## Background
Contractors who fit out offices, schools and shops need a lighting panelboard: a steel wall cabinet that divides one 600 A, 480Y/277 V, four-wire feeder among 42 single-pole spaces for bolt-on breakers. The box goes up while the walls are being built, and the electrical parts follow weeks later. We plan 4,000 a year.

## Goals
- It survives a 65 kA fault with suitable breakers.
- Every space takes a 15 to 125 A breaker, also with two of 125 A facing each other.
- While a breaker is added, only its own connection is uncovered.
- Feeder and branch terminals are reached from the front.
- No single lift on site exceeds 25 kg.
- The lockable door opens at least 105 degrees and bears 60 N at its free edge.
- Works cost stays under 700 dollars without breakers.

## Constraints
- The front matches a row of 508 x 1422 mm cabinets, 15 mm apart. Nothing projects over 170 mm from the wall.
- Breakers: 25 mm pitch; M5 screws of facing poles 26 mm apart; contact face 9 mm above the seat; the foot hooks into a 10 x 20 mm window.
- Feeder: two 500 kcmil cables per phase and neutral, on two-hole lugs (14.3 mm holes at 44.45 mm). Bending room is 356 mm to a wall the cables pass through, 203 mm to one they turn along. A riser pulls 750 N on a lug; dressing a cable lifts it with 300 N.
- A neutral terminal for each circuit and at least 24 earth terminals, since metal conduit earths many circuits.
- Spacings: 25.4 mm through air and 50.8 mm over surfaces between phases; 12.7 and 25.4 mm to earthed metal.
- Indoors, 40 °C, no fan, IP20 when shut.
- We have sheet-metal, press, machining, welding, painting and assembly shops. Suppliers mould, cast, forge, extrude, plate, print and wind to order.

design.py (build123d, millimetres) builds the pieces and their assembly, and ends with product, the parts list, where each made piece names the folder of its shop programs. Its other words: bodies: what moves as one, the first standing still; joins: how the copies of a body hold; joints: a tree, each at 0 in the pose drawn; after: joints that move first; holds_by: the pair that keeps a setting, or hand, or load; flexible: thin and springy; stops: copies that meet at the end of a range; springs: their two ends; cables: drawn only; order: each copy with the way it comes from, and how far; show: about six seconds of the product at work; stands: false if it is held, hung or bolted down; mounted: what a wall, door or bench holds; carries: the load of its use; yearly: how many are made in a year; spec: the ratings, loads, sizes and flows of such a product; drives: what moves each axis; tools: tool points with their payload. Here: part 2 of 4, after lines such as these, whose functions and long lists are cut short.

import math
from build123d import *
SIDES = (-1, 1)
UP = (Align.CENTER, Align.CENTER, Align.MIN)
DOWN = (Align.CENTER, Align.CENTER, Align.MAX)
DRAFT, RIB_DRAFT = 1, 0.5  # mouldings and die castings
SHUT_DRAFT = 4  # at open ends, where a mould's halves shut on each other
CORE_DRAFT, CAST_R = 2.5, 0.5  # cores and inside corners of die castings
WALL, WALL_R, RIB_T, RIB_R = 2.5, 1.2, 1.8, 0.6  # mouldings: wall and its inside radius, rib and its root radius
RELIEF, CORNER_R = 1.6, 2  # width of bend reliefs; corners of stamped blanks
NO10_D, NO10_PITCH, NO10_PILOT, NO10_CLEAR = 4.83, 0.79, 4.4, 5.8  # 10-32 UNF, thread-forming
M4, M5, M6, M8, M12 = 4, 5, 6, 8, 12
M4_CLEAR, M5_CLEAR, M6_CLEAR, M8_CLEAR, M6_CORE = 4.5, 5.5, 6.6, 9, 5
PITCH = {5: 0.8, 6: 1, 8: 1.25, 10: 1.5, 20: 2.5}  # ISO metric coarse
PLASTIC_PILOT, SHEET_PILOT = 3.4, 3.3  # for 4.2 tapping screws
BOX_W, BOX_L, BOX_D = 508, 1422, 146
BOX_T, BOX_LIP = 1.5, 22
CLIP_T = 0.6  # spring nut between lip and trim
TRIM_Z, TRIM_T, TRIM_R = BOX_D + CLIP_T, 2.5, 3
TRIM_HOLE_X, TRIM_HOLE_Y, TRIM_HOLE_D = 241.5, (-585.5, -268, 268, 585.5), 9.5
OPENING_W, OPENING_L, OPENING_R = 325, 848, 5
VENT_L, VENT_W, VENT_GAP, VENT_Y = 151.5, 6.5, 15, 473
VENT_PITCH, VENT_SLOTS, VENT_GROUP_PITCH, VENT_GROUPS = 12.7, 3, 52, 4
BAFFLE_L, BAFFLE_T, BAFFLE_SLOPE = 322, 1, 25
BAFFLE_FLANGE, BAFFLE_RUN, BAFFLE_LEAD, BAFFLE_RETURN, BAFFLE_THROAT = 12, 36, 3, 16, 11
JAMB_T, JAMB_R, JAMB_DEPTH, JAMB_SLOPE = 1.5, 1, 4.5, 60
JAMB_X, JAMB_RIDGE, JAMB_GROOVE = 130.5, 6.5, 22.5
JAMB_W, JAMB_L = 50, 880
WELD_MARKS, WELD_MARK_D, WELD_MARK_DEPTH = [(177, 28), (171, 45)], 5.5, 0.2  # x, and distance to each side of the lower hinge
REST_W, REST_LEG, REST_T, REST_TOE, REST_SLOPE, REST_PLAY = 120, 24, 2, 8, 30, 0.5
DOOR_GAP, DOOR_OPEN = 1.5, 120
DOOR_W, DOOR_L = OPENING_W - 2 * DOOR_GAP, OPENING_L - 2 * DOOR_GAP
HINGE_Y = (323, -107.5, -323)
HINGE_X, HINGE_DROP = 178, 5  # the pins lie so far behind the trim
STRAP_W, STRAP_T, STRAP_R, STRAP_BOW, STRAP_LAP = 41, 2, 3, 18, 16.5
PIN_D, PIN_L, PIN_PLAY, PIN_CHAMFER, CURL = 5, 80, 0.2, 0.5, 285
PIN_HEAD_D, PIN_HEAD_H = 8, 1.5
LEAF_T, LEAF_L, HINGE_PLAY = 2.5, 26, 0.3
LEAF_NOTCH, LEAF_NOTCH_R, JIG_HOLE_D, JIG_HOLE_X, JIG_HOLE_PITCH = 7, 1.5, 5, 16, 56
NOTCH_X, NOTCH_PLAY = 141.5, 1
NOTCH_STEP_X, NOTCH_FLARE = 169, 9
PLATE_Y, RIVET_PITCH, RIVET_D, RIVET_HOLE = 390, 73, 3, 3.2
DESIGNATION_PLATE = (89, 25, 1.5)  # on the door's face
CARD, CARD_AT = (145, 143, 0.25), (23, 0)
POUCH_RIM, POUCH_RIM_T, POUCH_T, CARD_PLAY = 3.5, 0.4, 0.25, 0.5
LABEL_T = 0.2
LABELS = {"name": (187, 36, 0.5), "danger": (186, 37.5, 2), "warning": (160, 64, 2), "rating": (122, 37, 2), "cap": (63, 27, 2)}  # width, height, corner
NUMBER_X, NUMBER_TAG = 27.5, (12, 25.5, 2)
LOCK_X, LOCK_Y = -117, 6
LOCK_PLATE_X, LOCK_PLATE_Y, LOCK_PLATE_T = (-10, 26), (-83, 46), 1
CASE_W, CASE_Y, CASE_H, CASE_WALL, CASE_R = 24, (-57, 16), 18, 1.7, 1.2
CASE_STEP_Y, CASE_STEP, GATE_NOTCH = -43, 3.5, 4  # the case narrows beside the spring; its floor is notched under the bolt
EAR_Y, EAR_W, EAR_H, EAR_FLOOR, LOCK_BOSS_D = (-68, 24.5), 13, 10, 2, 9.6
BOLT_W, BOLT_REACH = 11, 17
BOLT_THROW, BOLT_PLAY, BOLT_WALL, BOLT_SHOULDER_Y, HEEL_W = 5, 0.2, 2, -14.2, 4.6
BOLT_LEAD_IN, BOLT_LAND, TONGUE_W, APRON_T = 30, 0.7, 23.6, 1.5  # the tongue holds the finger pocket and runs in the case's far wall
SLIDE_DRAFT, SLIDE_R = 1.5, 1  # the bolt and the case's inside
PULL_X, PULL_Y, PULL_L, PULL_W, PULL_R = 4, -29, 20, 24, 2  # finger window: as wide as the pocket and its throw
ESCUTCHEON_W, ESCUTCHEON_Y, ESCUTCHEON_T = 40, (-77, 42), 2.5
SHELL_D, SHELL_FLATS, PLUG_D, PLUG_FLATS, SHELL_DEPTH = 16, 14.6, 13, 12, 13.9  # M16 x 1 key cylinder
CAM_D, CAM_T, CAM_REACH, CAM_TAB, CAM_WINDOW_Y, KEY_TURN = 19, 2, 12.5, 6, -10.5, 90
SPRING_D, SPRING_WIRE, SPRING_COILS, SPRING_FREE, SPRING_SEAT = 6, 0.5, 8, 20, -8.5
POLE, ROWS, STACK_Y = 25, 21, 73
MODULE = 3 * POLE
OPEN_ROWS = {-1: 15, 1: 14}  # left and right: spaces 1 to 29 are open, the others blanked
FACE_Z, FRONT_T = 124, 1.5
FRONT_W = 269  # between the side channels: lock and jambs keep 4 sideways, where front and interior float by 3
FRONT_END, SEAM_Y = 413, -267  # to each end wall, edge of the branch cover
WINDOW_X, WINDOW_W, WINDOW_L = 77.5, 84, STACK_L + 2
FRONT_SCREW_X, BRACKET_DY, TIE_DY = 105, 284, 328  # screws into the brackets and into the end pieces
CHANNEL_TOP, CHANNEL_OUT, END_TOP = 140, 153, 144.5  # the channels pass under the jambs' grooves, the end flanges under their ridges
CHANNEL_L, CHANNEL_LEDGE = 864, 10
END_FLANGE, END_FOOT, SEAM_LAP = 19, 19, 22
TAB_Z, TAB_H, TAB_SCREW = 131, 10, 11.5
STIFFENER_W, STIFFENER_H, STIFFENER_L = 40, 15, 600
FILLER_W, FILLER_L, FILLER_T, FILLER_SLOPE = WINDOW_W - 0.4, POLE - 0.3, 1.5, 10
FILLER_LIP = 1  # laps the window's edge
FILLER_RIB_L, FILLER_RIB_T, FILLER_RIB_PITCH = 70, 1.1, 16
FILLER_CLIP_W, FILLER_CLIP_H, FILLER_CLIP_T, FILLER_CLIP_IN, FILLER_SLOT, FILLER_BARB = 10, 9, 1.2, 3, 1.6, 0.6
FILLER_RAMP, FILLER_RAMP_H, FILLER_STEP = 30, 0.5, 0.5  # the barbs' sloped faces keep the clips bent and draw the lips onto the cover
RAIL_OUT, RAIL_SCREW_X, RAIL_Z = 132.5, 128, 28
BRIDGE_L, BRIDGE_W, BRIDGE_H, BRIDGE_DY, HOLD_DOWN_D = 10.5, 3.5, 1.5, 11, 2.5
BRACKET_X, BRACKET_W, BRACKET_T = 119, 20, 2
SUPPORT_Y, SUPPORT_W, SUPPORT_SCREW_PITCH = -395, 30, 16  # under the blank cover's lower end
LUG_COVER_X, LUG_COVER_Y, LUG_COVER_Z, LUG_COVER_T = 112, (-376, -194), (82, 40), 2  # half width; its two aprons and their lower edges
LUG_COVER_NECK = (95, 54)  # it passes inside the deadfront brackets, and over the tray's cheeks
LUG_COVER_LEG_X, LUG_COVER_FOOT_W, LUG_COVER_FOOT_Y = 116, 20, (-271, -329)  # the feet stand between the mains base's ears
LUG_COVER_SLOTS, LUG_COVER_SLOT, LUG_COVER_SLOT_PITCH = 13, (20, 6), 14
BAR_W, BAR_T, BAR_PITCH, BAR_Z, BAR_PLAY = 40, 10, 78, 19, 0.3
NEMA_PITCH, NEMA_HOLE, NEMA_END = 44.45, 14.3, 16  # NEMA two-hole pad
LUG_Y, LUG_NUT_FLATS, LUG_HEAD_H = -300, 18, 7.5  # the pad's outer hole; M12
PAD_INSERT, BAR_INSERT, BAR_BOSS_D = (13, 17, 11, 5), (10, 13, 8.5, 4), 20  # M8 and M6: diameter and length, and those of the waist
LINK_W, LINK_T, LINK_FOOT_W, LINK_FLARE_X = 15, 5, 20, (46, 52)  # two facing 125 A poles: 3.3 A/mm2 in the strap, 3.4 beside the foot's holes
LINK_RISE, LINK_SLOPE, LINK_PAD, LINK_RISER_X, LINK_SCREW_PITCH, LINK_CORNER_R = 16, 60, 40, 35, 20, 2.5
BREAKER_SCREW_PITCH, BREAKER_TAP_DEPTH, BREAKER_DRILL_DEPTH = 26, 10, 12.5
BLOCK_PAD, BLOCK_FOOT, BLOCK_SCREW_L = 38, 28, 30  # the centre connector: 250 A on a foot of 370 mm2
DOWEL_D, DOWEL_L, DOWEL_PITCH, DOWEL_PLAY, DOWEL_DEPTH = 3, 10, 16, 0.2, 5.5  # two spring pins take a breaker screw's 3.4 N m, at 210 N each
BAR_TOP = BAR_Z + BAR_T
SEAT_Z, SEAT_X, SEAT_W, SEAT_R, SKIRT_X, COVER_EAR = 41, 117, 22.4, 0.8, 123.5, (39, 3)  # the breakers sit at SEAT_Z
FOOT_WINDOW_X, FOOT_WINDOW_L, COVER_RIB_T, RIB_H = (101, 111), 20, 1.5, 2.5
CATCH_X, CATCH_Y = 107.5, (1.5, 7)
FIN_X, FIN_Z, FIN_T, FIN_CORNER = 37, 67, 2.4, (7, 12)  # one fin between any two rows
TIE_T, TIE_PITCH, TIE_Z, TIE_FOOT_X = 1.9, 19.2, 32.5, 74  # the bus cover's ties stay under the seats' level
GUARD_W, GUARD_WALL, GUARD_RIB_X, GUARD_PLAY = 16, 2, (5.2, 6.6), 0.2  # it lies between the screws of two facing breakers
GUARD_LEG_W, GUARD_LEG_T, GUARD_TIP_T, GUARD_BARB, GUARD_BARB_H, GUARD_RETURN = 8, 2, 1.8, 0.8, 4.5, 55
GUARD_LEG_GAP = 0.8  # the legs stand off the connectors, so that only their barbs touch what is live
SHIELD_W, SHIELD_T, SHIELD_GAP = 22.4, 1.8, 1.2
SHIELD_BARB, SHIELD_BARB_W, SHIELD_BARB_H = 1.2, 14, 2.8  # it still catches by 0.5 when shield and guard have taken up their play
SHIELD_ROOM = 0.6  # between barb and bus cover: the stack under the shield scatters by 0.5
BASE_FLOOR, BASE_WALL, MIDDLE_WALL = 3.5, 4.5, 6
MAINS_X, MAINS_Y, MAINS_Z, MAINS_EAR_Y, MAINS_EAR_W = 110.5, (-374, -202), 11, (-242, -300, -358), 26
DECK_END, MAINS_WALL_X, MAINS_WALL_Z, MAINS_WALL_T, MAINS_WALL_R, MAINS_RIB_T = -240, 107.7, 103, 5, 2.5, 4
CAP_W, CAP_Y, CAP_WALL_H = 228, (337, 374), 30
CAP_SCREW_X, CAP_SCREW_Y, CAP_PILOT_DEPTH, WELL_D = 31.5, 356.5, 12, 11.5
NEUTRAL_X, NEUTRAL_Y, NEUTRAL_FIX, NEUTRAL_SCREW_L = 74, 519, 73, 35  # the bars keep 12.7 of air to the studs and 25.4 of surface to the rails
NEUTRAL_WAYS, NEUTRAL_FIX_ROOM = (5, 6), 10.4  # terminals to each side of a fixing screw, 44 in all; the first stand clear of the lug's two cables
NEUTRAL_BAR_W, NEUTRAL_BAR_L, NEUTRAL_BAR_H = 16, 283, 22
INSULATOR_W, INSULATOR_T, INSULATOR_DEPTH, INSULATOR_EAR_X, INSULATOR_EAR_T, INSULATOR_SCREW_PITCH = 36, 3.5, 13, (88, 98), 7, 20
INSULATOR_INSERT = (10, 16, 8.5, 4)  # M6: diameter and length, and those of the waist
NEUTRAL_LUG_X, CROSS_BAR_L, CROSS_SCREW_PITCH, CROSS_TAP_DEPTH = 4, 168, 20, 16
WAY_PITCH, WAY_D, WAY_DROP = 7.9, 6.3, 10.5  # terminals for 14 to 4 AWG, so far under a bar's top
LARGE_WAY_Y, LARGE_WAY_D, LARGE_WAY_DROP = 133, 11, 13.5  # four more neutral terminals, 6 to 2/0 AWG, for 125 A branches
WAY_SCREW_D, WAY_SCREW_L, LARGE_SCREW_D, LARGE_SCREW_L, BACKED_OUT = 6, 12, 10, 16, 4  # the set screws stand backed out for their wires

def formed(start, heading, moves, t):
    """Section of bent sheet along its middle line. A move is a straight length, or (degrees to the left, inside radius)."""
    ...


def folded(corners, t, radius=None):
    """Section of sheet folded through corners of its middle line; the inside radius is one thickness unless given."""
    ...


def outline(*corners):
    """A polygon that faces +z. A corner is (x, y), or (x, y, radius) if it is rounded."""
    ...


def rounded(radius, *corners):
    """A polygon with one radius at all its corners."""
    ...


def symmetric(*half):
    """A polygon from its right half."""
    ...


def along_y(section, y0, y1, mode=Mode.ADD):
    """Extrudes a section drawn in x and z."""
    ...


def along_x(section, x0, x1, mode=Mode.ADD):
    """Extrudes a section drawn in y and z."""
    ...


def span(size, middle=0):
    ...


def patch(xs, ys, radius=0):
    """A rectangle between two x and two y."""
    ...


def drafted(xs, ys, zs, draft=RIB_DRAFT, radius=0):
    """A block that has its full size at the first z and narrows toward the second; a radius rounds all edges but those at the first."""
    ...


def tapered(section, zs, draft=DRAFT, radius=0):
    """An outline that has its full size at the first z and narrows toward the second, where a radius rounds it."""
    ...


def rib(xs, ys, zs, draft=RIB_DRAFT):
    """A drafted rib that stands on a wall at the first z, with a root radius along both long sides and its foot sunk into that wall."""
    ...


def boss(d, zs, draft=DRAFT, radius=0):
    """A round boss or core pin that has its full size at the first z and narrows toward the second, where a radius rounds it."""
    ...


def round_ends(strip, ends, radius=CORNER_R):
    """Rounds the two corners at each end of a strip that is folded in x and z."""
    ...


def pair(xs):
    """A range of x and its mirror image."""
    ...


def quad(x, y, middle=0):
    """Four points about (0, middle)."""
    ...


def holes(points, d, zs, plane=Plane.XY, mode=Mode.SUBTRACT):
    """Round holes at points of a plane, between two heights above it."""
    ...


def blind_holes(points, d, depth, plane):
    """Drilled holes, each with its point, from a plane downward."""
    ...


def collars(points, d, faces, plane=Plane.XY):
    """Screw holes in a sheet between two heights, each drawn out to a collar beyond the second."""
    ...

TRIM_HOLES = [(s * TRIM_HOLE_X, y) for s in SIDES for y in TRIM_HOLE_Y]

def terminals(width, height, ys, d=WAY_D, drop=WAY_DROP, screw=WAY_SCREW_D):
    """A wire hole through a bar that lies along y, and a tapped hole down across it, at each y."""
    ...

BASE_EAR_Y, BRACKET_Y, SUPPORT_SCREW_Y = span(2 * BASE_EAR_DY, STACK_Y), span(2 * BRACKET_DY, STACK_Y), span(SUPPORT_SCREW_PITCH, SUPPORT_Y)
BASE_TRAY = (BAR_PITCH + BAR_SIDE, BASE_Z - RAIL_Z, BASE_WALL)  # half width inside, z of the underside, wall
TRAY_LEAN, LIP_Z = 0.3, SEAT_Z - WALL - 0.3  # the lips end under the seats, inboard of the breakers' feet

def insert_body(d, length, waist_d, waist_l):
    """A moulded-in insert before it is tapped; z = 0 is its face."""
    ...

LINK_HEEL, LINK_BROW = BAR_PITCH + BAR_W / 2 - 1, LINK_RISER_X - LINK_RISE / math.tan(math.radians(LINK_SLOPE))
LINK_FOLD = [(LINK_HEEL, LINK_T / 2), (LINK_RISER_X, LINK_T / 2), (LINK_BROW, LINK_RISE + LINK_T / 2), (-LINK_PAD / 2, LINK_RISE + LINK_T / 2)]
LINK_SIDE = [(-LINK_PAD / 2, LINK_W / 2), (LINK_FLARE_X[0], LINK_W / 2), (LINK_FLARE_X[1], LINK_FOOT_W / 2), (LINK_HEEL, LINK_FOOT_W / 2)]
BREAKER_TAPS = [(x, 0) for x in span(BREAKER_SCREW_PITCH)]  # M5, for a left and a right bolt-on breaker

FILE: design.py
def make_outer_connector():
    """Brings phase A or C to the middle. Its origin is under its pad, level with the top of the bars."""
    with BuildPart() as link:
        along_y(folded(LINK_FOLD, LINK_T), *span(LINK_FOOT_W))
        extrude(rounded(LINK_CORNER_R, *LINK_SIDE, *[(x, -y) for x, y in reversed(LINK_SIDE)]), LINK_RISE + LINK_T, mode=Mode.INTERSECT)
        holes([(x, 0) for x in span(LINK_SCREW_PITCH, BAR_PITCH)], M5_CLEAR, (0, LINK_T))
        holes(BREAKER_TAPS, M5, (LINK_RISE, LINK_RISE + LINK_T))
    return link.part


BLOCK_H = LINK_RISE + LINK_T
BLOCK_SIDE, BLOCK_DOWELS = [(BLOCK_FOOT / 2, 0), (BLOCK_PAD / 2, LINK_RISE), (BLOCK_PAD / 2, BLOCK_H)], [(x, 0) for x in span(DOWEL_PITCH)]


def make_centre_connector():
    """Brings phase B up in one piece: a slice of bevelled copper bar that stands on two pins."""
    with BuildPart() as link:
        along_y(symmetric(*BLOCK_SIDE), *span(LINK_W))
        holes([(0, 0)], M6_CLEAR, (0, BLOCK_H))
        blind_holes(BREAKER_TAPS, M5 - PITCH[M5], BREAKER_DRILL_DEPTH, Plane.XY.offset(BLOCK_H))
        holes(BREAKER_TAPS, M5, (BLOCK_H - BREAKER_TAP_DEPTH, BLOCK_H))
        blind_holes(BLOCK_DOWELS, DOWEL_D + DOWEL_PLAY, DOWEL_DEPTH, -Plane.XY)
    return link.part


def ring(bore, outside, height):
    with BuildPart() as tube:
        Cylinder(outside / 2, height, align=UP)
        holes([(0, 0)], bore, (0, height))
    return tube.part


COVER_L, COVER_INNER, KERB_X = MODULE - 0.2, FIN_X + SHIELD_GAP + SHIELD_T, FOOT_WINDOW_X[0] - COVER_RIB_T
COVER_ROOF, COVER_SEAT, COVER_TOP = (SEAT_Z - RAIL_Z + dz for dz in (-WALL, 0, RIB_H))


def cover_hollow(length=MODULE):
    """The room under the bus cover: it steps up outside the tray's lips, where the breakers' feet hook in."""
    step, high = KERB_X + WALL, COVER_TOP - WALL
    with BuildPart() as hollow:
        along_y(symmetric((SKIRT_X - WALL - 0.2, 0), (SEAT_X - WALL + 0.8, high, WALL_R), (step + 0.2, high, WALL_R), (step, COVER_ROOF)), *span(length))
    return hollow.part


def foot_window():
    """A breaker's foot drops into it and hooks under the catch."""
    (x0, x1), (y0, y1), (low, high) = FOOT_WINDOW_X, span(FOOT_WINDOW_L), CATCH_Y
    return rounded(WALL_R, (x0, y0), (x1, y0), (x1, low), (CATCH_X, low), (CATCH_X, high), (x1, high), (x1, y1), (x0, y1))


def make_bus_cover():
    """Six like seats for breaker poles. Two low ties, which stand on the outer bars and pass beside the centre connector, join its halves. z = 0 is the top of the rails."""
    (ear_l, ear_t), tie, top = COVER_EAR, span(TIE_T, TIE_PITCH / 2), BAR_TOP - RAIL_Z
    with BuildPart() as ties:
        add([drafted(span(2 * LINK_HEEL), ys, (COVER_ROOF, top)) for ys in pair(tie)])
        along_y(symmetric((TIE_FOOT_X, top), (TIE_FOOT_X - TIE_Z + BAR_TOP, TIE_Z - RAIL_Z, WALL_R)), *span(MODULE), Mode.SUBTRACT)
        split(bisect_by=Plane.YZ)
    with BuildPart() as cover:  # the right half
        along_y(outline((0, 0), (SKIRT_X, 0), (SEAT_X, COVER_TOP, WALL_R), (0, COVER_TOP)), *span(COVER_L))
        add(drafted(span(2 * RAIL_OUT), span(COVER_L), (0, COVER_TOP)), mode=Mode.INTERSECT)
        add(drafted((SEAT_X, RAIL_OUT), span(ear_l), (0, ear_t), DRAFT, RIB_R))
        fillet(cover.edges(Select.NEW).filter_by_position(Axis.Z, 0.1, COVER_TOP), SEAT_R)
        add(cover_hollow(), mode=Mode.SUBTRACT)
        with GridLocations(0, POLE, 1, 3):
            add(drafted(span(2 * KERB_X), span(SEAT_W), (COVER_TOP, COVER_SEAT), RIB_DRAFT, SEAT_R), mode=Mode.SUBTRACT)
        for ys in (span(2 * tie[0]), *pair((tie[1], MODULE))):  # room for the phase barrier
            extrude(Plane.XY.offset(COVER_ROOF) * patch(span(2 * COVER_INNER), ys, SEAT_R), COVER_TOP - COVER_ROOF, taper=-DRAFT, mode=Mode.SUBTRACT)
        add(ties.part)
        with GridLocations(0, POLE, 1, 3):
            add(tapered(foot_window(), (COVER_TOP, COVER_ROOF), 2 * DRAFT), mode=Mode.SUBTRACT)
        with BuildSketch():
            with Locations((RAIL_SCREW_X, 0)):
                Circle(M4_CLEAR / 2)
                with GridLocations(0, 2 * BRIDGE_DY, 1, 2):
                    RectangleRounded(BRIDGE_W + 0.5, BRIDGE_L + 0.5, SEAT_R)
        extrude(amount=ear_t, mode=Mode.SUBTRACT)
        mirror(about=Plane.YZ)
    return cover.part


GUARD_ROOF, GUARD_MOUTH, GUARD_CATCH = SHIELD_T + GUARD_PLAY, LINK_W + 2 * GUARD_LEG_GAP, BAR_TOP + LINK_RISE - FIN_Z
GUARD_TOP = GUARD_ROOF + GUARD_WALL
GUARD_RAMP, GUARD_CREST = (GUARD_CATCH + dy / math.tan(math.radians(GUARD_RETURN)) for dy in (GUARD_LEG_GAP, -GUARD_BARB))


def guard_windows():
    """The room between each pair of the guard's legs, from its roof down to the barbs' return ramps, which let go at about 10 N."""
    with BuildPart() as window:
        add(drafted(span(GUARD_LEG_W), span(2 * GUARD_MOUTH), (GUARD_TOP, GUARD_CREST), SHUT_DRAFT))
        along_x(symmetric((GUARD_MOUTH / 2 + 0.25, GUARD_TOP), (GUARD_MOUTH / 2, GUARD_RAMP), (LINK_W / 2 - GUARD_BARB, GUARD_CREST)), *span(GUARD_W), Mode.INTERSECT)
    return [Pos(0, s * POLE) * window.part for s in SIDES]


def make_touch_guard():
    """A strip between the two rows of breakers, which stays on while they are fitted. It stands on the barrier's fins, at z = 0;
    two legs snap under each outer connector, and its ribs straddle the fins' tongues."""
    barb, root, tip, (x0, x1) = LINK_W / 2 - GUARD_BARB, GUARD_ROOF + GUARD_WALL / 2, GUARD_CATCH - GUARD_BARB_H, GUARD_RIB_X
    back = GUARD_MOUTH / 2 + GUARD_LEG_T
    with BuildPart() as legs:
        along_x(outline((barb - 0.4, root), (back + 1, root), (back + 1, GUARD_ROOF), (back + 0.25, GUARD_ROOF, RIB_R),
                        (GUARD_MOUTH / 2 + GUARD_TIP_T, tip), (GUARD_MOUTH / 2, tip), (barb, GUARD_CREST - 1.5)), *span(GUARD_LEG_W))  # its barb has a lead-in
        mirror(about=Plane.XZ)
        add(drafted(span(GUARD_LEG_W), span(MODULE), (GUARD_TOP, tip), SHUT_DRAFT), mode=Mode.INTERSECT)
    with BuildPart() as guard:
        add(drafted(span(GUARD_W), span(COVER_L - GUARD_PLAY), (GUARD_ROOF, GUARD_ROOF + GUARD_WALL), DRAFT, RIB_R))
        with GridLocations(0, 2 * POLE, 1, 2):
            add(legs.part)
        add([drafted(xs, span(COVER_L - GUARD_PLAY), (GUARD_ROOF, 0)) for xs in pair(GUARD_RIB_X)])
        add([drafted(xs, span(x1 - x0, k * POLE), (GUARD_ROOF, 0)) for xs in pair((x1 - 0.5, GUARD_W / 2 - GUARD_PLAY)) for k in (-1, 0, 1)])  # keys for the shields
        add(guard_windows(), mode=Mode.SUBTRACT)
    return guard.part


SHIELD_EDGE, SHIELD_CATCH = GUARD_RIB_X[1] + GUARD_PLAY / 2, SEAT_Z - WALL - SHIELD_ROOM - FIN_Z
SHIELD_ROOF = ((SHIELD_EDGE, FIN_X - FIN_CORNER[0]), span(POLE - 0.3))


def shield_face(wall):
    """The corners of a shield's inside, which clears the fins; with a wall, those of its outside."""
    skirt, roof, knee = FIN_X + SHIELD_GAP + wall, FIN_X - FIN_CORNER[0] + 1 + wall / 2, 1 - FIN_CORNER[1] + wall / 4
    return [(SHIELD_EDGE, wall), (roof, wall, WALL_R + wall), (skirt - 0.2, knee, WALL_R + wall), (skirt, SHIELD_CATCH)]


def shield_notches():
    """The skirt narrows to its barb under the seats' level, where the bus cover's ties pass."""
    return [drafted(span(4 * SHIELD_T, COVER_INNER), ys, (SHIELD_CATCH, SEAT_Z + SHIELD_ROOM - FIN_Z), SHUT_DRAFT, RIB_R) for ys in pair((SHIELD_BARB_W / 2, SHIELD_W / 2 + 1.5))]


def make_connector_shield():
    """Shuts one unused space down to its seat. Its roof lies on the fins, at z = 0, and under the touch guard's edge;
    its skirt lies against the bus cover's edge and snaps under it, and is pressed in to take the shield out for a breaker."""
    skirt, barb, tip = FIN_X + SHIELD_GAP, COVER_INNER + SHIELD_BARB, SHIELD_CATCH - SHIELD_BARB_H
    with BuildPart() as shield:
        along_y(outline(*shield_face(0), *reversed(shield_face(SHIELD_T))), *span(SHIELD_W))
        add(drafted(span(2 * MODULE), span(SHIELD_W), (SHIELD_CATCH, 2 * SHIELD_T), SHUT_DRAFT), mode=Mode.INTERSECT)
        extrude(patch(*SHIELD_ROOF, RIB_R), SHIELD_T)
        along_y(outline((skirt, SHIELD_CATCH), (barb, SHIELD_CATCH), (barb, SHIELD_CATCH - 0.5), (skirt + SHIELD_T - 0.2, tip), (skirt + 0.1, tip)), *span(SHIELD_BARB_W))
        add(shield_notches(), mode=Mode.SUBTRACT)
        extrude(patch((0, GUARD_W / 2 + GUARD_PLAY), span(GUARD_RIB_X[1] - GUARD_RIB_X[0] + 3 * GUARD_PLAY), RIB_R), SHIELD_T, mode=Mode.SUBTRACT)  # notch for the guard's key
    return shield.part


CAP_MID, CAP_L, CAP_FOOT, WELL_Z = sum(CAP_Y) / 2, CAP_Y[1] - CAP_Y[0], RAIL_Z + WALL - FIN_Z, BAR_TOP - FIN_Z
WELLS = [(s * CAP_SCREW_X, CAP_SCREW_Y - CAP_MID) for s in SIDES]


def cap_body():
    return drafted(span(CAP_W), span(CAP_L), (CAP_FOOT, 0), DRAFT, 1.5)


def cap_notch():
    """Clears the tray's lips."""
    return drafted(span(2 * (BASE_TRAY[0] + BASE_WALL + 1)), span(4 * WALL, -CAP_L / 2), (CAP_FOOT, LIP_Z + 0.3 - FIN_Z), SHUT_DRAFT, WALL_R)


def cap_wells():
    return [Pos(*well) * boss(WELL_D, (0, WELL_Z + WALL), DRAFT, RIB_R) for well in WELLS]


def make_end_cap():
    """Covers the top ends of the bars. Its origin is the middle of its top face."""
    with BuildPart() as cap:
        add(cap_body())
        add(drafted(span(CAP_W - 2 * WALL), span(CAP_L - 2 * WALL), (CAP_FOOT, -WALL), DRAFT, WALL_R), mode=Mode.SUBTRACT)
        add(cap_notch(), mode=Mode.SUBTRACT)
        add(rib(span(CAP_W - 2 * WALL), span(RIB_T, CAP_L / 2 - WALL - RIB_T), (0, CAP_WALL_H)))  # shields the neutral
        with Locations(*WELLS):
            add(boss(WELL_D + 2 * WALL - 0.5, (-WALL / 2, WELL_Z)))
        fillet(cap.edges(Select.NEW), RIB_R)
        add(cap_wells(), mode=Mode.SUBTRACT)
        holes(WELLS, M4_CLEAR, (WELL_Z, WELL_Z + WALL))
    return cap.part


NEUTRAL_SEATS = [(s * NEUTRAL_X, 0, INSULATOR_T) for s in SIDES]


def make_neutral_insulator():
    """A glass-polyester bridge from rail to rail, with an insert for each neutral bar; the bars' ends stand free in the air. z = 0 is the top of the rails."""
    (ramp, ear), side, inside = INSULATOR_EAR_X, NEUTRAL_BAR_W / 2 + BAR_PLAY + RIB_R, span(INSULATOR_W - 2 * INSULATOR_T)
    with BuildPart() as insulator:
        add(drafted(span(2 * RAIL_OUT), span(INSULATOR_W), (0, INSULATOR_EAR_T), DRAFT))
        along_y(symmetric((ramp, INSULATOR_T, WALL), (ear, INSULATOR_EAR_T)), *span(INSULATOR_W), Mode.SUBTRACT)
        add(drafted(span(2 * MAINS_X), span(INSULATOR_W), (0, -INSULATOR_DEPTH), DRAFT, WALL_R))
        add(drafted(span(2 * (MAINS_X - INSULATOR_T)), inside, (-INSULATOR_DEPTH, 0), DRAFT, WALL_R), mode=Mode.SUBTRACT)
        with Locations(*NEUTRAL_SEATS):
            add(boss(BAR_BOSS_D, (-1, -INSULATOR_INSERT[1] - INSULATOR_T), DRAFT, WALL_R))
            fillet(insulator.edges(Select.NEW), WALL_R)
            add([rib(xs, inside, (0, RIB_H), DRAFT) for xs in pair((side, side + WALL))])  # kerbs beside the bar
            add(insert_body(*INSULATOR_INSERT), mode=Mode.SUBTRACT)
        with Locations(*quad(RAIL_SCREW_X, INSULATOR_SCREW_PITCH / 2)):
            add(boss(M4_CLEAR, (0, INSULATOR_EAR_T), -DRAFT), mode=Mode.SUBTRACT)
    return insulator.part


NEUTRAL_WAY_Y = [s * (NEUTRAL_FIX + way * (NEUTRAL_FIX_ROOM + k * WAY_PITCH)) for s in SIDES for way, count in zip(SIDES, NEUTRAL_WAYS) for k in range(count)]


def make_neutral_bar():
    joint = [(0, y) for y in span(CROSS_SCREW_PITCH)]
    with BuildPart() as bar:
        Box(NEUTRAL_BAR_W, NEUTRAL_BAR_L, NEUTRAL_BAR_H, align=UP)
        terminals(NEUTRAL_BAR_W, NEUTRAL_BAR_H, NEUTRAL_WAY_Y)
        terminals(NEUTRAL_BAR_W, NEUTRAL_BAR_H, span(2 * LARGE_WAY_Y), LARGE_WAY_D, LARGE_WAY_DROP, LARGE_SCREW_D)
        holes(joint, M6_CORE, (0, NEUTRAL_BAR_H))
        holes(joint, M6, (NEUTRAL_BAR_H - CROSS_TAP_DEPTH, NEUTRAL_BAR_H))
        holes([(0, s * NEUTRAL_FIX) for s in SIDES], M6_CLEAR, (0, NEUTRAL_BAR_H))
    return bar.part


def make_neutral_cross_bar():
    with BuildPart() as bar:
        Box(CROSS_BAR_L, BAR_W, BAR_T, align=UP)
        holes([(NEUTRAL_LUG_X, 0), (NEUTRAL_LUG_X + NEMA_PITCH, 0)], NEMA_HOLE, (0, BAR_T))  # NEMA two-hole pattern
        holes(quad(NEUTRAL_X, CROSS_SCREW_PITCH / 2), M6_CLEAR, (0, BAR_T))
    return bar.part


LUG_COVER_ENDS, LUG_COVER_ROOF = [y - LUG_Y for y in LUG_COVER_Y], MAINS_WALL_Z + 0.5 + LUG_COVER_T / 2 - RAIL_Z
LUG_COVER_FOLD = [(LUG_COVER_ENDS[0], LUG_COVER_Z[0] - RAIL_Z), (LUG_COVER_ENDS[0], LUG_COVER_ROOF),
                  (LUG_COVER_ENDS[1], LUG_COVER_ROOF), (LUG_COVER_ENDS[1], LUG_COVER_Z[1] - RAIL_Z)]
LUG_COVER_LEG = [(RAIL_OUT, LUG_COVER_T / 2), (LUG_COVER_LEG_X, LUG_COVER_T / 2), (LUG_COVER_LEG_X, LUG_COVER_ROOF)]
LUG_COVER_LEGS = LUG_COVER_LEG + [(-x, z) for x, z in reversed(LUG_COVER_LEG)]


def make_lug_cover():
    """Folded from plastic sheet. It covers the phase lugs and bars, and stays on when the deadfront comes off. Its origin is that of the mains base."""
    (neck, cheek), bracket, top = LUG_COVER_NECK, BRACKET_Y[0] - LUG_Y, LUG_COVER_ROOF + LUG_COVER_T
    with BuildPart() as cover:
        along_x(folded(LUG_COVER_FOLD, LUG_COVER_T), *span(2 * LUG_COVER_X))
        for y in LUG_COVER_FOOT_Y:
            along_y(folded(LUG_COVER_LEGS, LUG_COVER_T), *span(LUG_COVER_FOOT_W, y - LUG_Y))
        round_ends(cover, (LUG_COVER_LEGS[0], LUG_COVER_LEGS[-1]))
        for xs in pair((neck, RAIL_OUT)):
            extrude(patch(xs, span(BRACKET_W + 5, bracket), CORNER_R), top, mode=Mode.SUBTRACT)  # notches that pass the brackets
            extrude(patch(xs, span(3 * LUG_COVER_T, LUG_COVER_ENDS[1])), cheek - RAIL_Z, mode=Mode.SUBTRACT)
        with BuildSketch():  # slots for warm air
            with Locations((0, bracket)):
                with GridLocations(LUG_COVER_SLOT_PITCH, 0, LUG_COVER_SLOTS, 1):
                    SlotOverall(*LUG_COVER_SLOT, rotation=90)
        extrude(amount=top, mode=Mode.SUBTRACT)
        holes([(s * RAIL_SCREW_X, y - LUG_Y) for s in SIDES for y in LUG_COVER_FOOT_Y], M4_CLEAR, (0, LUG_COVER_T))
    return cover.part


def bracket_fold(height):
    return [(RAIL_OUT - BRACKET_X, BRACKET_T / 2), (0, BRACKET_T / 2), (0, height - BRACKET_T / 2), (FRONT_SCREW_X - 8 - BRACKET_X, height - BRACKET_T / 2)]


BRACKET_H = FACE_Z - FRONT_T - RAIL_Z
BRACKET_FOLD, SUPPORT_FOLD = bracket_fold(BRACKET_H), bracket_fold(BRACKET_H - FRONT_T)
SUPPORT_HOLES = [(RAIL_SCREW_X - BRACKET_X, y) for y in span(SUPPORT_SCREW_PITCH)]


def make_cover_support():
    """The blank cover's lower end lies on it, and is trapped there by the jambs."""
    with BuildPart() as support:
        along_y(folded(SUPPORT_FOLD, BRACKET_T), *span(SUPPORT_W))
        round_ends(support, (SUPPORT_FOLD[0], SUPPORT_FOLD[-1]))
        holes(SUPPORT_HOLES, M4_CLEAR, (0, BRACKET_T))
    return support.part


def make_deadfront_bracket():
    with BuildPart() as bracket:
        along_y(folded(BRACKET_FOLD, BRACKET_T), *span(BRACKET_W))
        round_ends(bracket, (BRACKET_FOLD[0], BRACKET_FOLD[-1]))
        holes([(RAIL_SCREW_X - BRACKET_X, 0)], M4_CLEAR, (0, BRACKET_T))
        collars([(FRONT_SCREW_X - BRACKET_X, 0)], NO10_PILOT, (BRACKET_H, BRACKET_H - BRACKET_T))
    return bracket.part


# ---------------------------------------------------------------- deadfront: z = 0 is its face

END_W = FRONT_W - 2 * FRONT_T - 0.4  # clear of the side channels' bends
TAB_X, TAB_ROOT, TAB_SPAN = (FRONT_W - FRONT_T) / 2, FRONT_W / 2 - 2.5 * FRONT_T, span(TAB_H, TAB_Z - FACE_Z)
TAB_FOLD = [(-TAB_X, END_FLANGE), (-TAB_X, FRONT_T / 2), (TAB_X, FRONT_T / 2), (TAB_X, END_FLANGE)]
TOP_FLOOR, BOTTOM_FLOOR = (END_FOOT, STACK_Y + TIE_DY - FRONT_END), (FRONT_END + SEAM_Y + SEAM_LAP, TIE_DY - STACK_Y - FRONT_END)  # length, y of the collars
CHANNEL_FOLD = [(-CHANNEL_LEDGE, -2.5 * FRONT_T), (FRONT_T / 2, -2.5 * FRONT_T), (FRONT_T / 2, CHANNEL_TOP - FACE_Z - FRONT_T / 2),
                (CHANNEL_OUT - FRONT_W / 2, CHANNEL_TOP - FACE_Z - FRONT_T / 2)]
END_FOLD = [(FRONT_T / 2, -1.5 * FRONT_T), (FRONT_T / 2, END_TOP - FACE_Z - FRONT_T / 2), (END_FLANGE, END_TOP - FACE_Z - FRONT_T / 2)]
CHANNEL_HOLES = [(s * (FRONT_END + TAB_SCREW), TAB_Z - FACE_Z) for s in SIDES]
BRANCH_W, BRANCH_Y = FRONT_W - 0.6, (SEAM_Y - STACK_Y, FRONT_END - FRONT_T - STACK_Y)
BRANCH_HOLES = quad(FRONT_SCREW_X, TIE_DY) + quad(FRONT_SCREW_X, BRACKET_DY)


def make_side_channel():
    with BuildPart() as channel:
        along_y(folded(CHANNEL_FOLD, FRONT_T), *span(CHANNEL_L))
        holes(CHANNEL_HOLES, M4_CLEAR, (0, FRONT_T), Plane.YZ)
    return channel.part


def make_branch_cover():
    with BuildPart() as cover:
        with BuildSketch():
            add(patch(span(BRANCH_W), BRANCH_Y))
            with GridLocations(2 * WINDOW_X, 0, 2, 1):
                Rectangle(WINDOW_W, WINDOW_L, mode=Mode.SUBTRACT)
            with Locations(*BRANCH_HOLES):
                Circle(NO10_CLEAR / 2, mode=Mode.SUBTRACT)
        extrude(amount=-FRONT_T)
    return cover.part


STIFFENER_X = (STIFFENER_W - FRONT_T) / 2
STIFFENER_FOLD = [(STIFFENER_X, -STIFFENER_H), (STIFFENER_X, -FRONT_T / 2), (-STIFFENER_X, -FRONT_T / 2), (-STIFFENER_X, -STIFFENER_H)]


def make_cover_stiffener():
    """A channel behind the strip between the two windows."""
    with BuildPart() as stiffener:
        along_y(folded(STIFFENER_FOLD, FRONT_T), *span(STIFFENER_L))
    return stiffener.part


def end_fold(floor_l):
    return [(-floor_l, -1.5 * FRONT_T), *END_FOLD]


def end_wall(floor_l, screw_y):
    """An end of the deadfront: a floor toward -y with two screw collars, a wall on y = 0, a flange, and a tab for each side channel."""
    with BuildPart() as end:
        along_x(folded(end_fold(floor_l), FRONT_T), *span(END_W))
        with BuildSketch(Plane.XZ):  # bend reliefs
            with Locations(*quad(FRONT_W / 2, (TAB_H + RELIEF) / 2, TAB_Z - FACE_Z)):
                SlotCenterToCenter(FRONT_W - 2 * TAB_ROOT, RELIEF)
            add([patch(xs, TAB_SPAN) for xs in pair((TAB_ROOT, FRONT_W / 2))])
        extrude(amount=-FRONT_T, mode=Mode.SUBTRACT)
        extrude(Plane.XY.offset(TAB_SPAN[0]) * folded(TAB_FOLD, FRONT_T), TAB_H, dir=(0, 0, 1))
        holes([(TAB_SCREW, TAB_Z - FACE_Z)], SHEET_PILOT, span(FRONT_W), Plane.YZ)
        collars([(s * FRONT_SCREW_X, screw_y) for s in SIDES], NO10_PILOT, (-FRONT_T, -2 * FRONT_T))
    return end.part


def make_end_piece():
    return end_wall(*TOP_FLOOR)


def make_blank_cover():
    """Hides the main lugs, and laps under the branch cover."""
    return end_wall(*BOTTOM_FLOOR)


FILLER_FACE, FILLER_LIP_X, FILLER_BARB_X = -FRONT_T - 0.1, WINDOW_W / 2 + FILLER_LIP, WINDOW_W / 2 + FILLER_BARB
FILLER_BACK, FILLER_CLIP_Z, FILLER_CREST = FILLER_FACE - FILLER_T, FILLER_FACE - FILLER_CLIP_H, FILLER_FACE + FILLER_RAMP_H
FILLER_SLOT_X, FILLER_END = span(FILLER_SLOT, WINDOW_W / 2 - FILLER_CLIP_IN), FILLER_W / 2 - FILLER_CLIP_T

def filler_slot():
    """The room in the right clip and under the lip. It widens toward the filler's top edge."""
    (x0, x1), edge, tip, out = FILLER_SLOT_X, FILLER_W / 2, FILLER_BARB_X - FILLER_CLIP_T, FILLER_LIP_X + 2
    floor, roof, depth = FILLER_CLIP_Z + FILLER_CLIP_T, FILLER_BACK + 0.2, FILLER_L + 1
    ramp = [(FILLER_BARB_X - FILLER_RAMP_H / math.tan(math.radians(FILLER_RAMP)), FILLER_CREST), (FILLER_BARB_X, FILLER_FACE)]
    with BuildSketch() as mouth:
        add(outline((x0, roof, RIB_R), (x0, floor, RIB_R), (x1, floor, RIB_R), (tip - 0.1, FILLER_BACK), (tip, FILLER_CREST), *ramp, (out, FILLER_FACE), (out, 0),
                    (edge, 0, RIB_R / 2), (edge, -FILLER_STEP), (FILLER_END, -FILLER_STEP, RIB_R), (FILLER_END, roof)))
        offset(amount=depth * math.tan(math.radians(RIB_DRAFT)), kind=Kind.INTERSECTION)
    return Plane.XZ.offset(-FILLER_L / 2) * tapered(mouth.sketch, (0, depth), RIB_DRAFT)


def make_filler():
    """Blanks one pole. It lies sunk in the window and slopes up to its top edge; at each end a lip rests on the cover, and a V clip presses on its back."""
    half, wall, bend, gap = FILLER_L / 2, FILLER_END - FILLER_T, FILLER_CLIP_T + RIB_R, FILLER_END + 0.4
    root, heel = (x + s * FILLER_CLIP_T for s, x in zip(SIDES, FILLER_SLOT_X))
    with BuildPart() as filler:  # the right half
        along_y(outline((root - 0.2, FILLER_FACE), (root, FILLER_CLIP_Z, bend), (heel - 0.2, FILLER_CLIP_Z, bend), (FILLER_BARB_X - 0.1, FILLER_BACK),
                        (FILLER_BARB_X, FILLER_FACE), (FILLER_BARB_X, FILLER_CREST), (gap, FILLER_CREST), (gap, FILLER_FACE)), *span(FILLER_CLIP_W))
        add(drafted(span(2 * FILLER_W), span(FILLER_CLIP_W), (0, FILLER_CLIP_Z), DRAFT), mode=Mode.INTERSECT)
        along_x(outline((-half, FILLER_BACK), (half - FILLER_SLOPE, FILLER_BACK), (half, FILLER_FACE), (half, FILLER_FACE + FILLER_T),
                        (half - FILLER_SLOPE, FILLER_FACE), (-half, FILLER_FACE)), 0, FILLER_END)
        fillet(filler.edges(Select.NEW).filter_by_position(Axis.X, root - 1, root), RIB_R)
        along_y(outline((wall, FILLER_FACE), (FILLER_END, FILLER_FACE), (gap, FILLER_FACE / 2), (FILLER_LIP_X, FILLER_FACE / 2), (FILLER_LIP_X, FILLER_LIP, RIB_R),
                        (wall + FILLER_LIP, FILLER_LIP, RIB_R)), -half, half)
        beside = filler.edges().filter_by_position(Axis.X, wall - 0.1, wall + FILLER_LIP / 2)
        fillet([edge for edge in beside if edge.length > FILLER_SLOPE and edge.center().Z > FILLER_BACK], RIB_R)
        add(filler_slot(), mode=Mode.SUBTRACT)
        mirror(about=Plane.YZ)
        add([drafted(span(FILLER_RIB_L), span(FILLER_RIB_T, y), (FILLER_FACE - 0.3, FILLER_CLIP_Z)) for y in span(FILLER_RIB_PITCH)])  # these bear a thumb's push
        fillet(filler.edges(Select.NEW), RIB_R)
    return filler.part


def label(kind):
    with BuildPart() as film:
        with BuildSketch():
            RectangleRounded(*LABELS[kind])
        extrude(amount=LABEL_T)
    return film.part


def make_nameplate():
    return label("name")


def make_danger_label():
    return label("danger")


def make_warning_label():
    return label("warning")


def make_rating_label():
    return label("rating")


def make_cap_label():
    return label("cap")


def number_strip(tags):
    """One tag for each open space, notched between them to tear off. Its origin is the middle of the top tag."""
    with BuildPart() as strip:
        with BuildSketch():
            with GridLocations(0, POLE, 1, tags, align=(Align.CENTER, Align.MAX)):
                RectangleRounded(*NUMBER_TAG)
        extrude(amount=LABEL_T)
    return strip.part


def make_odd_number_strip():
    return number_strip(OPEN_ROWS[-1])


def make_even_number_strip():
    return number_strip(OPEN_ROWS[1])


# ---------------------------------------------------------------- front: z = 0 is the back of the trim and of the shut door

VENT_GROUP_Y = [VENT_Y + g * VENT_GROUP_PITCH for g in range(VENT_GROUPS)]
VENTS = [p for y in VENT_GROUP_Y for k in range(VENT_SLOTS) for p in quad((VENT_GAP + VENT_L) / 2, y + k * VENT_PITCH + VENT_W / 2)]


def make_trim():
    with BuildPart() as trim:
        with BuildSketch():
            RectangleRounded(BOX_W, BOX_L, TRIM_R)
            RectangleRounded(OPENING_W, OPENING_L, OPENING_R, mode=Mode.SUBTRACT)
            with Locations(*VENTS):
                Rectangle(VENT_L, VENT_W, mode=Mode.SUBTRACT)
            with Locations(*TRIM_HOLES):
                Circle(TRIM_HOLE_D / 2, mode=Mode.SUBTRACT)
        extrude(amount=TRIM_T)
        with Locations(*[(x, HINGE_Y[-1] + s * dy) for x, dy in WELD_MARKS for s in SIDES]):  # dents that the spot welder's electrode leaves
            add(boss(WELD_MARK_D, (TRIM_T, TRIM_T - WELD_MARK_DEPTH), 45), mode=Mode.SUBTRACT)
    return trim.part


BAFFLE_FOLD = [(y, z - BAFFLE_T / 2) for y, z in [(-BAFFLE_FLANGE, 0), (0, 0), (BAFFLE_RUN, -BAFFLE_RUN * math.tan(math.radians(BAFFLE_SLOPE))),
                                                  (BAFFLE_RUN + BAFFLE_RETURN, -BAFFLE_THROAT)]]


def make_vent_baffle():
    """A trough behind a group of slots. A 2.5 mm rod passes its return lip only toward the endwall, clear of all that is live."""
    with BuildPart() as baffle:
        along_x(folded(BAFFLE_FOLD, BAFFLE_T), *span(BAFFLE_L))
    return baffle.part


JAMB_RUN = JAMB_DEPTH / math.tan(math.radians(JAMB_SLOPE))
JAMB_FOLD = [(x, z - JAMB_T / 2) for x, z in [(0, 0), (JAMB_RIDGE, 0), (JAMB_RIDGE + JAMB_RUN, -JAMB_DEPTH), (JAMB_RIDGE + JAMB_GROOVE - JAMB_RUN, -JAMB_DEPTH),
                                              (JAMB_RIDGE + JAMB_GROOVE, 0), (JAMB_W, 0)]]


def make_lock_jamb():
    """Its free edge lies on x = 0. The door shuts on its ridge, and the bolt catches behind it."""
    with BuildPart() as jamb:
        along_y(folded(JAMB_FOLD, JAMB_T, JAMB_R), *span(JAMB_L))
    return jamb.part


STRAP_NOTCH, LEAF_CUT = STRAP_W + 2 * NOTCH_PLAY, PIN_L + 2 * PIN_HEAD_H + NOTCH_PLAY
FLARE_FOOT, FLARE_END = JAMB_FOLD[3], (NOTCH_STEP_X - JAMB_X, -JAMB_T / 2)


def make_hinge_jamb():
    """Each notch passes a strap, flares out of the groove, and steps out round the leaf."""
    slant = Plane.XY.rotated((0, -JAMB_SLOPE / 2, 0))
    foot, end = (slant.to_local_coords(Vector(x, 0, z)).X for x, z in (FLARE_FOOT, FLARE_END))
    flare = outline((foot, -STRAP_NOTCH / 2), (end, -STRAP_NOTCH / 2 - NOTCH_FLARE), (end, STRAP_NOTCH / 2 + NOTCH_FLARE), (foot, STRAP_NOTCH / 2))
    with BuildPart() as notch:
        extrude(patch((NOTCH_X - JAMB_X, JAMB_W), span(STRAP_NOTCH)), -JAMB_DEPTH - JAMB_T)
        extrude(patch((FLARE_END[0] - JAMB_T / 2, JAMB_W), span(LEAF_CUT)), -JAMB_T)
        extrude(slant * flare, JAMB_W, both=True)
    with BuildPart() as jamb:
        add(make_lock_jamb())
        with Locations(*[(0, y) for y in HINGE_Y]):
            add(notch.part, mode=Mode.SUBTRACT)
    return jamb.part


REST_GRIP, REST_RAMP = CLIP_T + BOX_T, math.radians(REST_SLOPE)
REST_JOGGLE = [((REST_GRIP - depth) / math.tan(REST_RAMP) + REST_T / 2 * math.tan(REST_RAMP / 2), -depth - REST_T / 2) for depth in (0, REST_GRIP + REST_PLAY)]
REST_FOLD = [(REST_LEG, -REST_T / 2), *REST_JOGGLE, (-REST_TOE, REST_JOGGLE[1][1])]
REST_HOLES = [(x, REST_LEG - 2 * JIG_HOLE_D) for x in span(JIG_HOLE_PITCH)]


def make_trim_rest():
    """Hooks behind the lower endwall's lip, whose edge lies on y = 0, and keeps the front upright while the trim screws are started."""
    with BuildPart() as rest:
        along_x(folded(REST_FOLD, REST_T), *span(REST_W))
        holes(REST_HOLES, JIG_HOLE_D, (-REST_T, 0))  # for the welding jig
    return rest.part


PULL_WINDOW = (span(PULL_W, PULL_X), span(PULL_L, PULL_Y), PULL_R)
SHELL_HOLE, BOSS_HOLE = SHELL_D + 0.5, LOCK_BOSS_D + 0.7


def lock_cutout():
    """Holes for the cylinder, the finger and the escutcheon's bosses."""
    with BuildSketch() as cutout:
        Circle(SHELL_HOLE / 2)
        add(patch(*PULL_WINDOW))
        with Locations(*[(0, y) for y in EAR_Y]):
            Circle(BOSS_HOLE / 2)
    return cutout.sketch


RIVETS = [(x, PLATE_Y) for x in span(RIVET_PITCH)]


def make_door():
    with BuildPart() as door:
        with BuildSketch():
            RectangleRounded(DOOR_W, DOOR_L, OPENING_R - DOOR_GAP)
            with Locations((LOCK_X, LOCK_Y)):
                add(lock_cutout(), mode=Mode.SUBTRACT)
            with Locations(*RIVETS):
                Circle(RIVET_HOLE / 2, mode=Mode.SUBTRACT)
        extrude(amount=TRIM_T)
    return door.part


def strap_moves():
    """The gooseneck with the door shut: curl, arm, elbow, a bow about the pin, and the lap on the door. With the door open the elbow meets the trim's edge."""
    eye, edge = (PIN_D + PIN_PLAY) / 2, Vector(HINGE_X - OPENING_W / 2, HINGE_DROP)
    elbow, heel = STRAP_BOW - STRAP_R, STRAP_BOW + STRAP_T + STRAP_R  # from the pin to the centres of the bends at the bow's ends
    into = math.degrees(math.asin((eye + STRAP_T + STRAP_R) / elbow))
    out = math.degrees(math.asin((HINGE_DROP - STRAP_T - STRAP_R) / heel))
    stop = math.degrees(math.atan2(edge.Y, edge.X) + math.acos((elbow ** 2 + edge.length ** 2 - STRAP_R ** 2) / (2 * elbow * edge.length)))
    heading = 180 + DOOR_OPEN - stop + into
    arm, lap = elbow * math.cos(math.radians(into)), HINGE_X - DOOR_W / 2 + STRAP_LAP - heel * math.cos(math.radians(out))
    start = Vector(eye + STRAP_T / 2, 0).rotate(Axis.Z, heading - CURL - 90)
    return (start.X, start.Y), heading - CURL, [(CURL, eye), arm, (-90 - into, STRAP_R), (180 - out + into - heading, STRAP_BOW), (90 + out, STRAP_R), lap]


def make_hinge_strap():
    """Its origin is on the pin's axis."""
    with BuildPart() as strap:
        along_y(formed(*strap_moves(), STRAP_T), *span(STRAP_W))
    return strap.part


def leaf_moves():
    """A flat that is welded on, and the curl."""
    return (LEAF_L, HINGE_DROP - LEAF_T / 2), 180, [LEAF_L, (CURL, PIN_D / 2)]


JIG_HOLES = [(JIG_HOLE_X, y) for y in span(JIG_HOLE_PITCH)]
KNUCKLE_GAP = STRAP_W + 2 * HINGE_PLAY


def make_hinge_leaf():
    """Two knuckles are curled tight round the pin, on whose axis its origin lies."""
    with BuildPart() as leaf:
        along_y(formed(*leaf_moves(), LEAF_T), *span(PIN_L))
        extrude(patch(span(2 * LEAF_NOTCH), span(KNUCKLE_GAP), LEAF_NOTCH_R), LEAF_NOTCH, both=True, mode=Mode.SUBTRACT)
        holes(JIG_HOLES, JIG_HOLE_D, (0, HINGE_DROP))  # the welding jig lines the three leaves up by these
    return leaf.part


def make_hinge_pin():
    """It hangs by its head on the leaf's upper knuckle."""
    with BuildPart() as pin:
        Cylinder(PIN_D / 2, PIN_L, align=UP)
        chamfer(pin.edges().sort_by(Axis.Z)[-1], PIN_CHAMFER)
        Cylinder(PIN_HEAD_D / 2, PIN_HEAD_H, align=DOWN)
    return pin.part


def make_designation_plate():
    length, width, t = DESIGNATION_PLATE
    with BuildPart() as plate:
        extrude(patch(span(length), span(width), 2), t)
        holes([(x, 0) for x in span(RIVET_PITCH)], RIVET_HOLE, (0, t))
    return plate.part


def make_directory_card():
    with BuildPart() as card:
        Box(*CARD, align=UP)
    return card.part


POUCH_W, POUCH_L = (size + 2 * (CARD_PLAY + POUCH_RIM) for size in CARD[:2])


def make_pouch_rim():
    """The pouch's self-adhesive border."""
    with BuildPart() as rim:
        with BuildSketch():
            RectangleRounded(POUCH_W, POUCH_L, 1)
            Rectangle(POUCH_W - 2 * POUCH_RIM, POUCH_L - 2 * POUCH_RIM, mode=Mode.SUBTRACT)
        extrude(amount=POUCH_RIM_T)
    return rim.part


def make_pouch_window():
    """It stops short of the card's top edge, so that the card can be bent out."""
    with BuildPart() as window:
        extrude(patch(span(POUCH_W), (-POUCH_L / 2, CARD[1] / 2 - POUCH_RIM), 1), POUCH_T)
    return window.part


# ---------------------------------------------------------------- lock

CASE_IN, CASE_RIM, CASE_FLOOR = CASE_W / 2 - CASE_WALL, -LOCK_PLATE_T, CASE_WALL - CASE_H
BOLT_Y = CASE_Y[0] + CASE_WALL + BOLT_PLAY + BOLT_W / 2
BOLT_FACE, BOLT_CATCH = CASE_RIM - BOLT_PLAY, -JAMB_T - 0.4
SPRING_Z = CASE_FLOOR + SPRING_D / 2 + CAST_R
SPRING_END = CASE_IN - CASE_STEP - (CASE_RIM - CASE_FLOOR - CAST_R) * math.tan(math.radians(SLIDE_DRAFT))
LOCK_FACE = TRIM_T + ESCUTCHEON_T


def double_d(d, flats):
    with BuildSketch() as sketch:
        Circle(d / 2)
        Rectangle(flats, d, mode=Mode.INTERSECT)
    return sketch.sketch


def make_lock_plate():
    with BuildPart() as plate:
        with BuildSketch():
            add(patch(LOCK_PLATE_X, LOCK_PLATE_Y, 1))
            add(lock_cutout(), mode=Mode.SUBTRACT)
        extrude(amount=-LOCK_PLATE_T)
    return plate.part


def lobe(width, root, y):
    """From root to a round end about y."""
    with BuildSketch() as sketch:
        add(patch(span(width), (root, y)))
        with Locations((0, y)):
            Circle(width / 2)
        fillet(sketch.vertices().filter_by_position(Axis.Y, *span(0.1, root)), SLIDE_R)
    return sketch.sketch


def lock_case_body():
    """The case and its ears, before they are hollowed."""
    (x0, x1), (y0, y1) = span(CASE_W), CASE_Y
    plan = rounded(CASE_R, (x0, y0), (x1 - CASE_STEP, y0), (x1 - CASE_STEP, CASE_STEP_Y), (x1, CASE_STEP_Y), (x1, y1), (x0, y1))
    with BuildPart() as body:
        add(tapered(plan, (CASE_RIM, -CASE_H), DRAFT, CAST_R))
        add([tapered(lobe(EAR_W, end - s * CASE_WALL, y), (CASE_RIM, -EAR_H), DRAFT, CASE_R) for s, end, y in zip(SIDES, CASE_Y, EAR_Y)])
        fillet(body.edges(Select.NEW).filter_by_position(Axis.Z, -CASE_H, CASE_RIM - 1), CAST_R)
    return body.part


def lock_case_rooms():
    """The case's room, and the notch in its floor. It opens at one side in a gate for the bolt, and at the other in a slot for its tongue and a window where the cam's tab parks."""
    (low, gate), top, step = span(BOLT_W + 2 * BOLT_PLAY, BOLT_Y), CASE_Y[1] - CASE_WALL, CASE_STEP_Y + CASE_WALL
    narrow, slot, park = CASE_IN - CASE_STEP, step + TONGUE_W + 2 * BOLT_PLAY, CAM_TAB / 2 + 0.4
    room = rounded(SLIDE_R, (-CASE_W, low), (narrow, low), (narrow, step), (CASE_W, step), (CASE_W, slot), (CASE_IN, slot), (CASE_IN, CAM_WINDOW_Y),
                   (CASE_W, CAM_WINDOW_Y), (CASE_W, park), (CASE_IN, park), (CASE_IN, top), (-CASE_IN, top), (-CASE_IN, gate), (-CASE_W, gate))
    notch = patch((-CASE_W, GATE_NOTCH - CASE_W / 2), span(BOLT_W - 2 * SLIDE_R, BOLT_Y), SLIDE_R)
    return [tapered(room, (CASE_RIM, CASE_FLOOR), SLIDE_DRAFT, CAST_R), tapered(notch, (CASE_FLOOR, -CASE_H), 2 * CORE_DRAFT)]
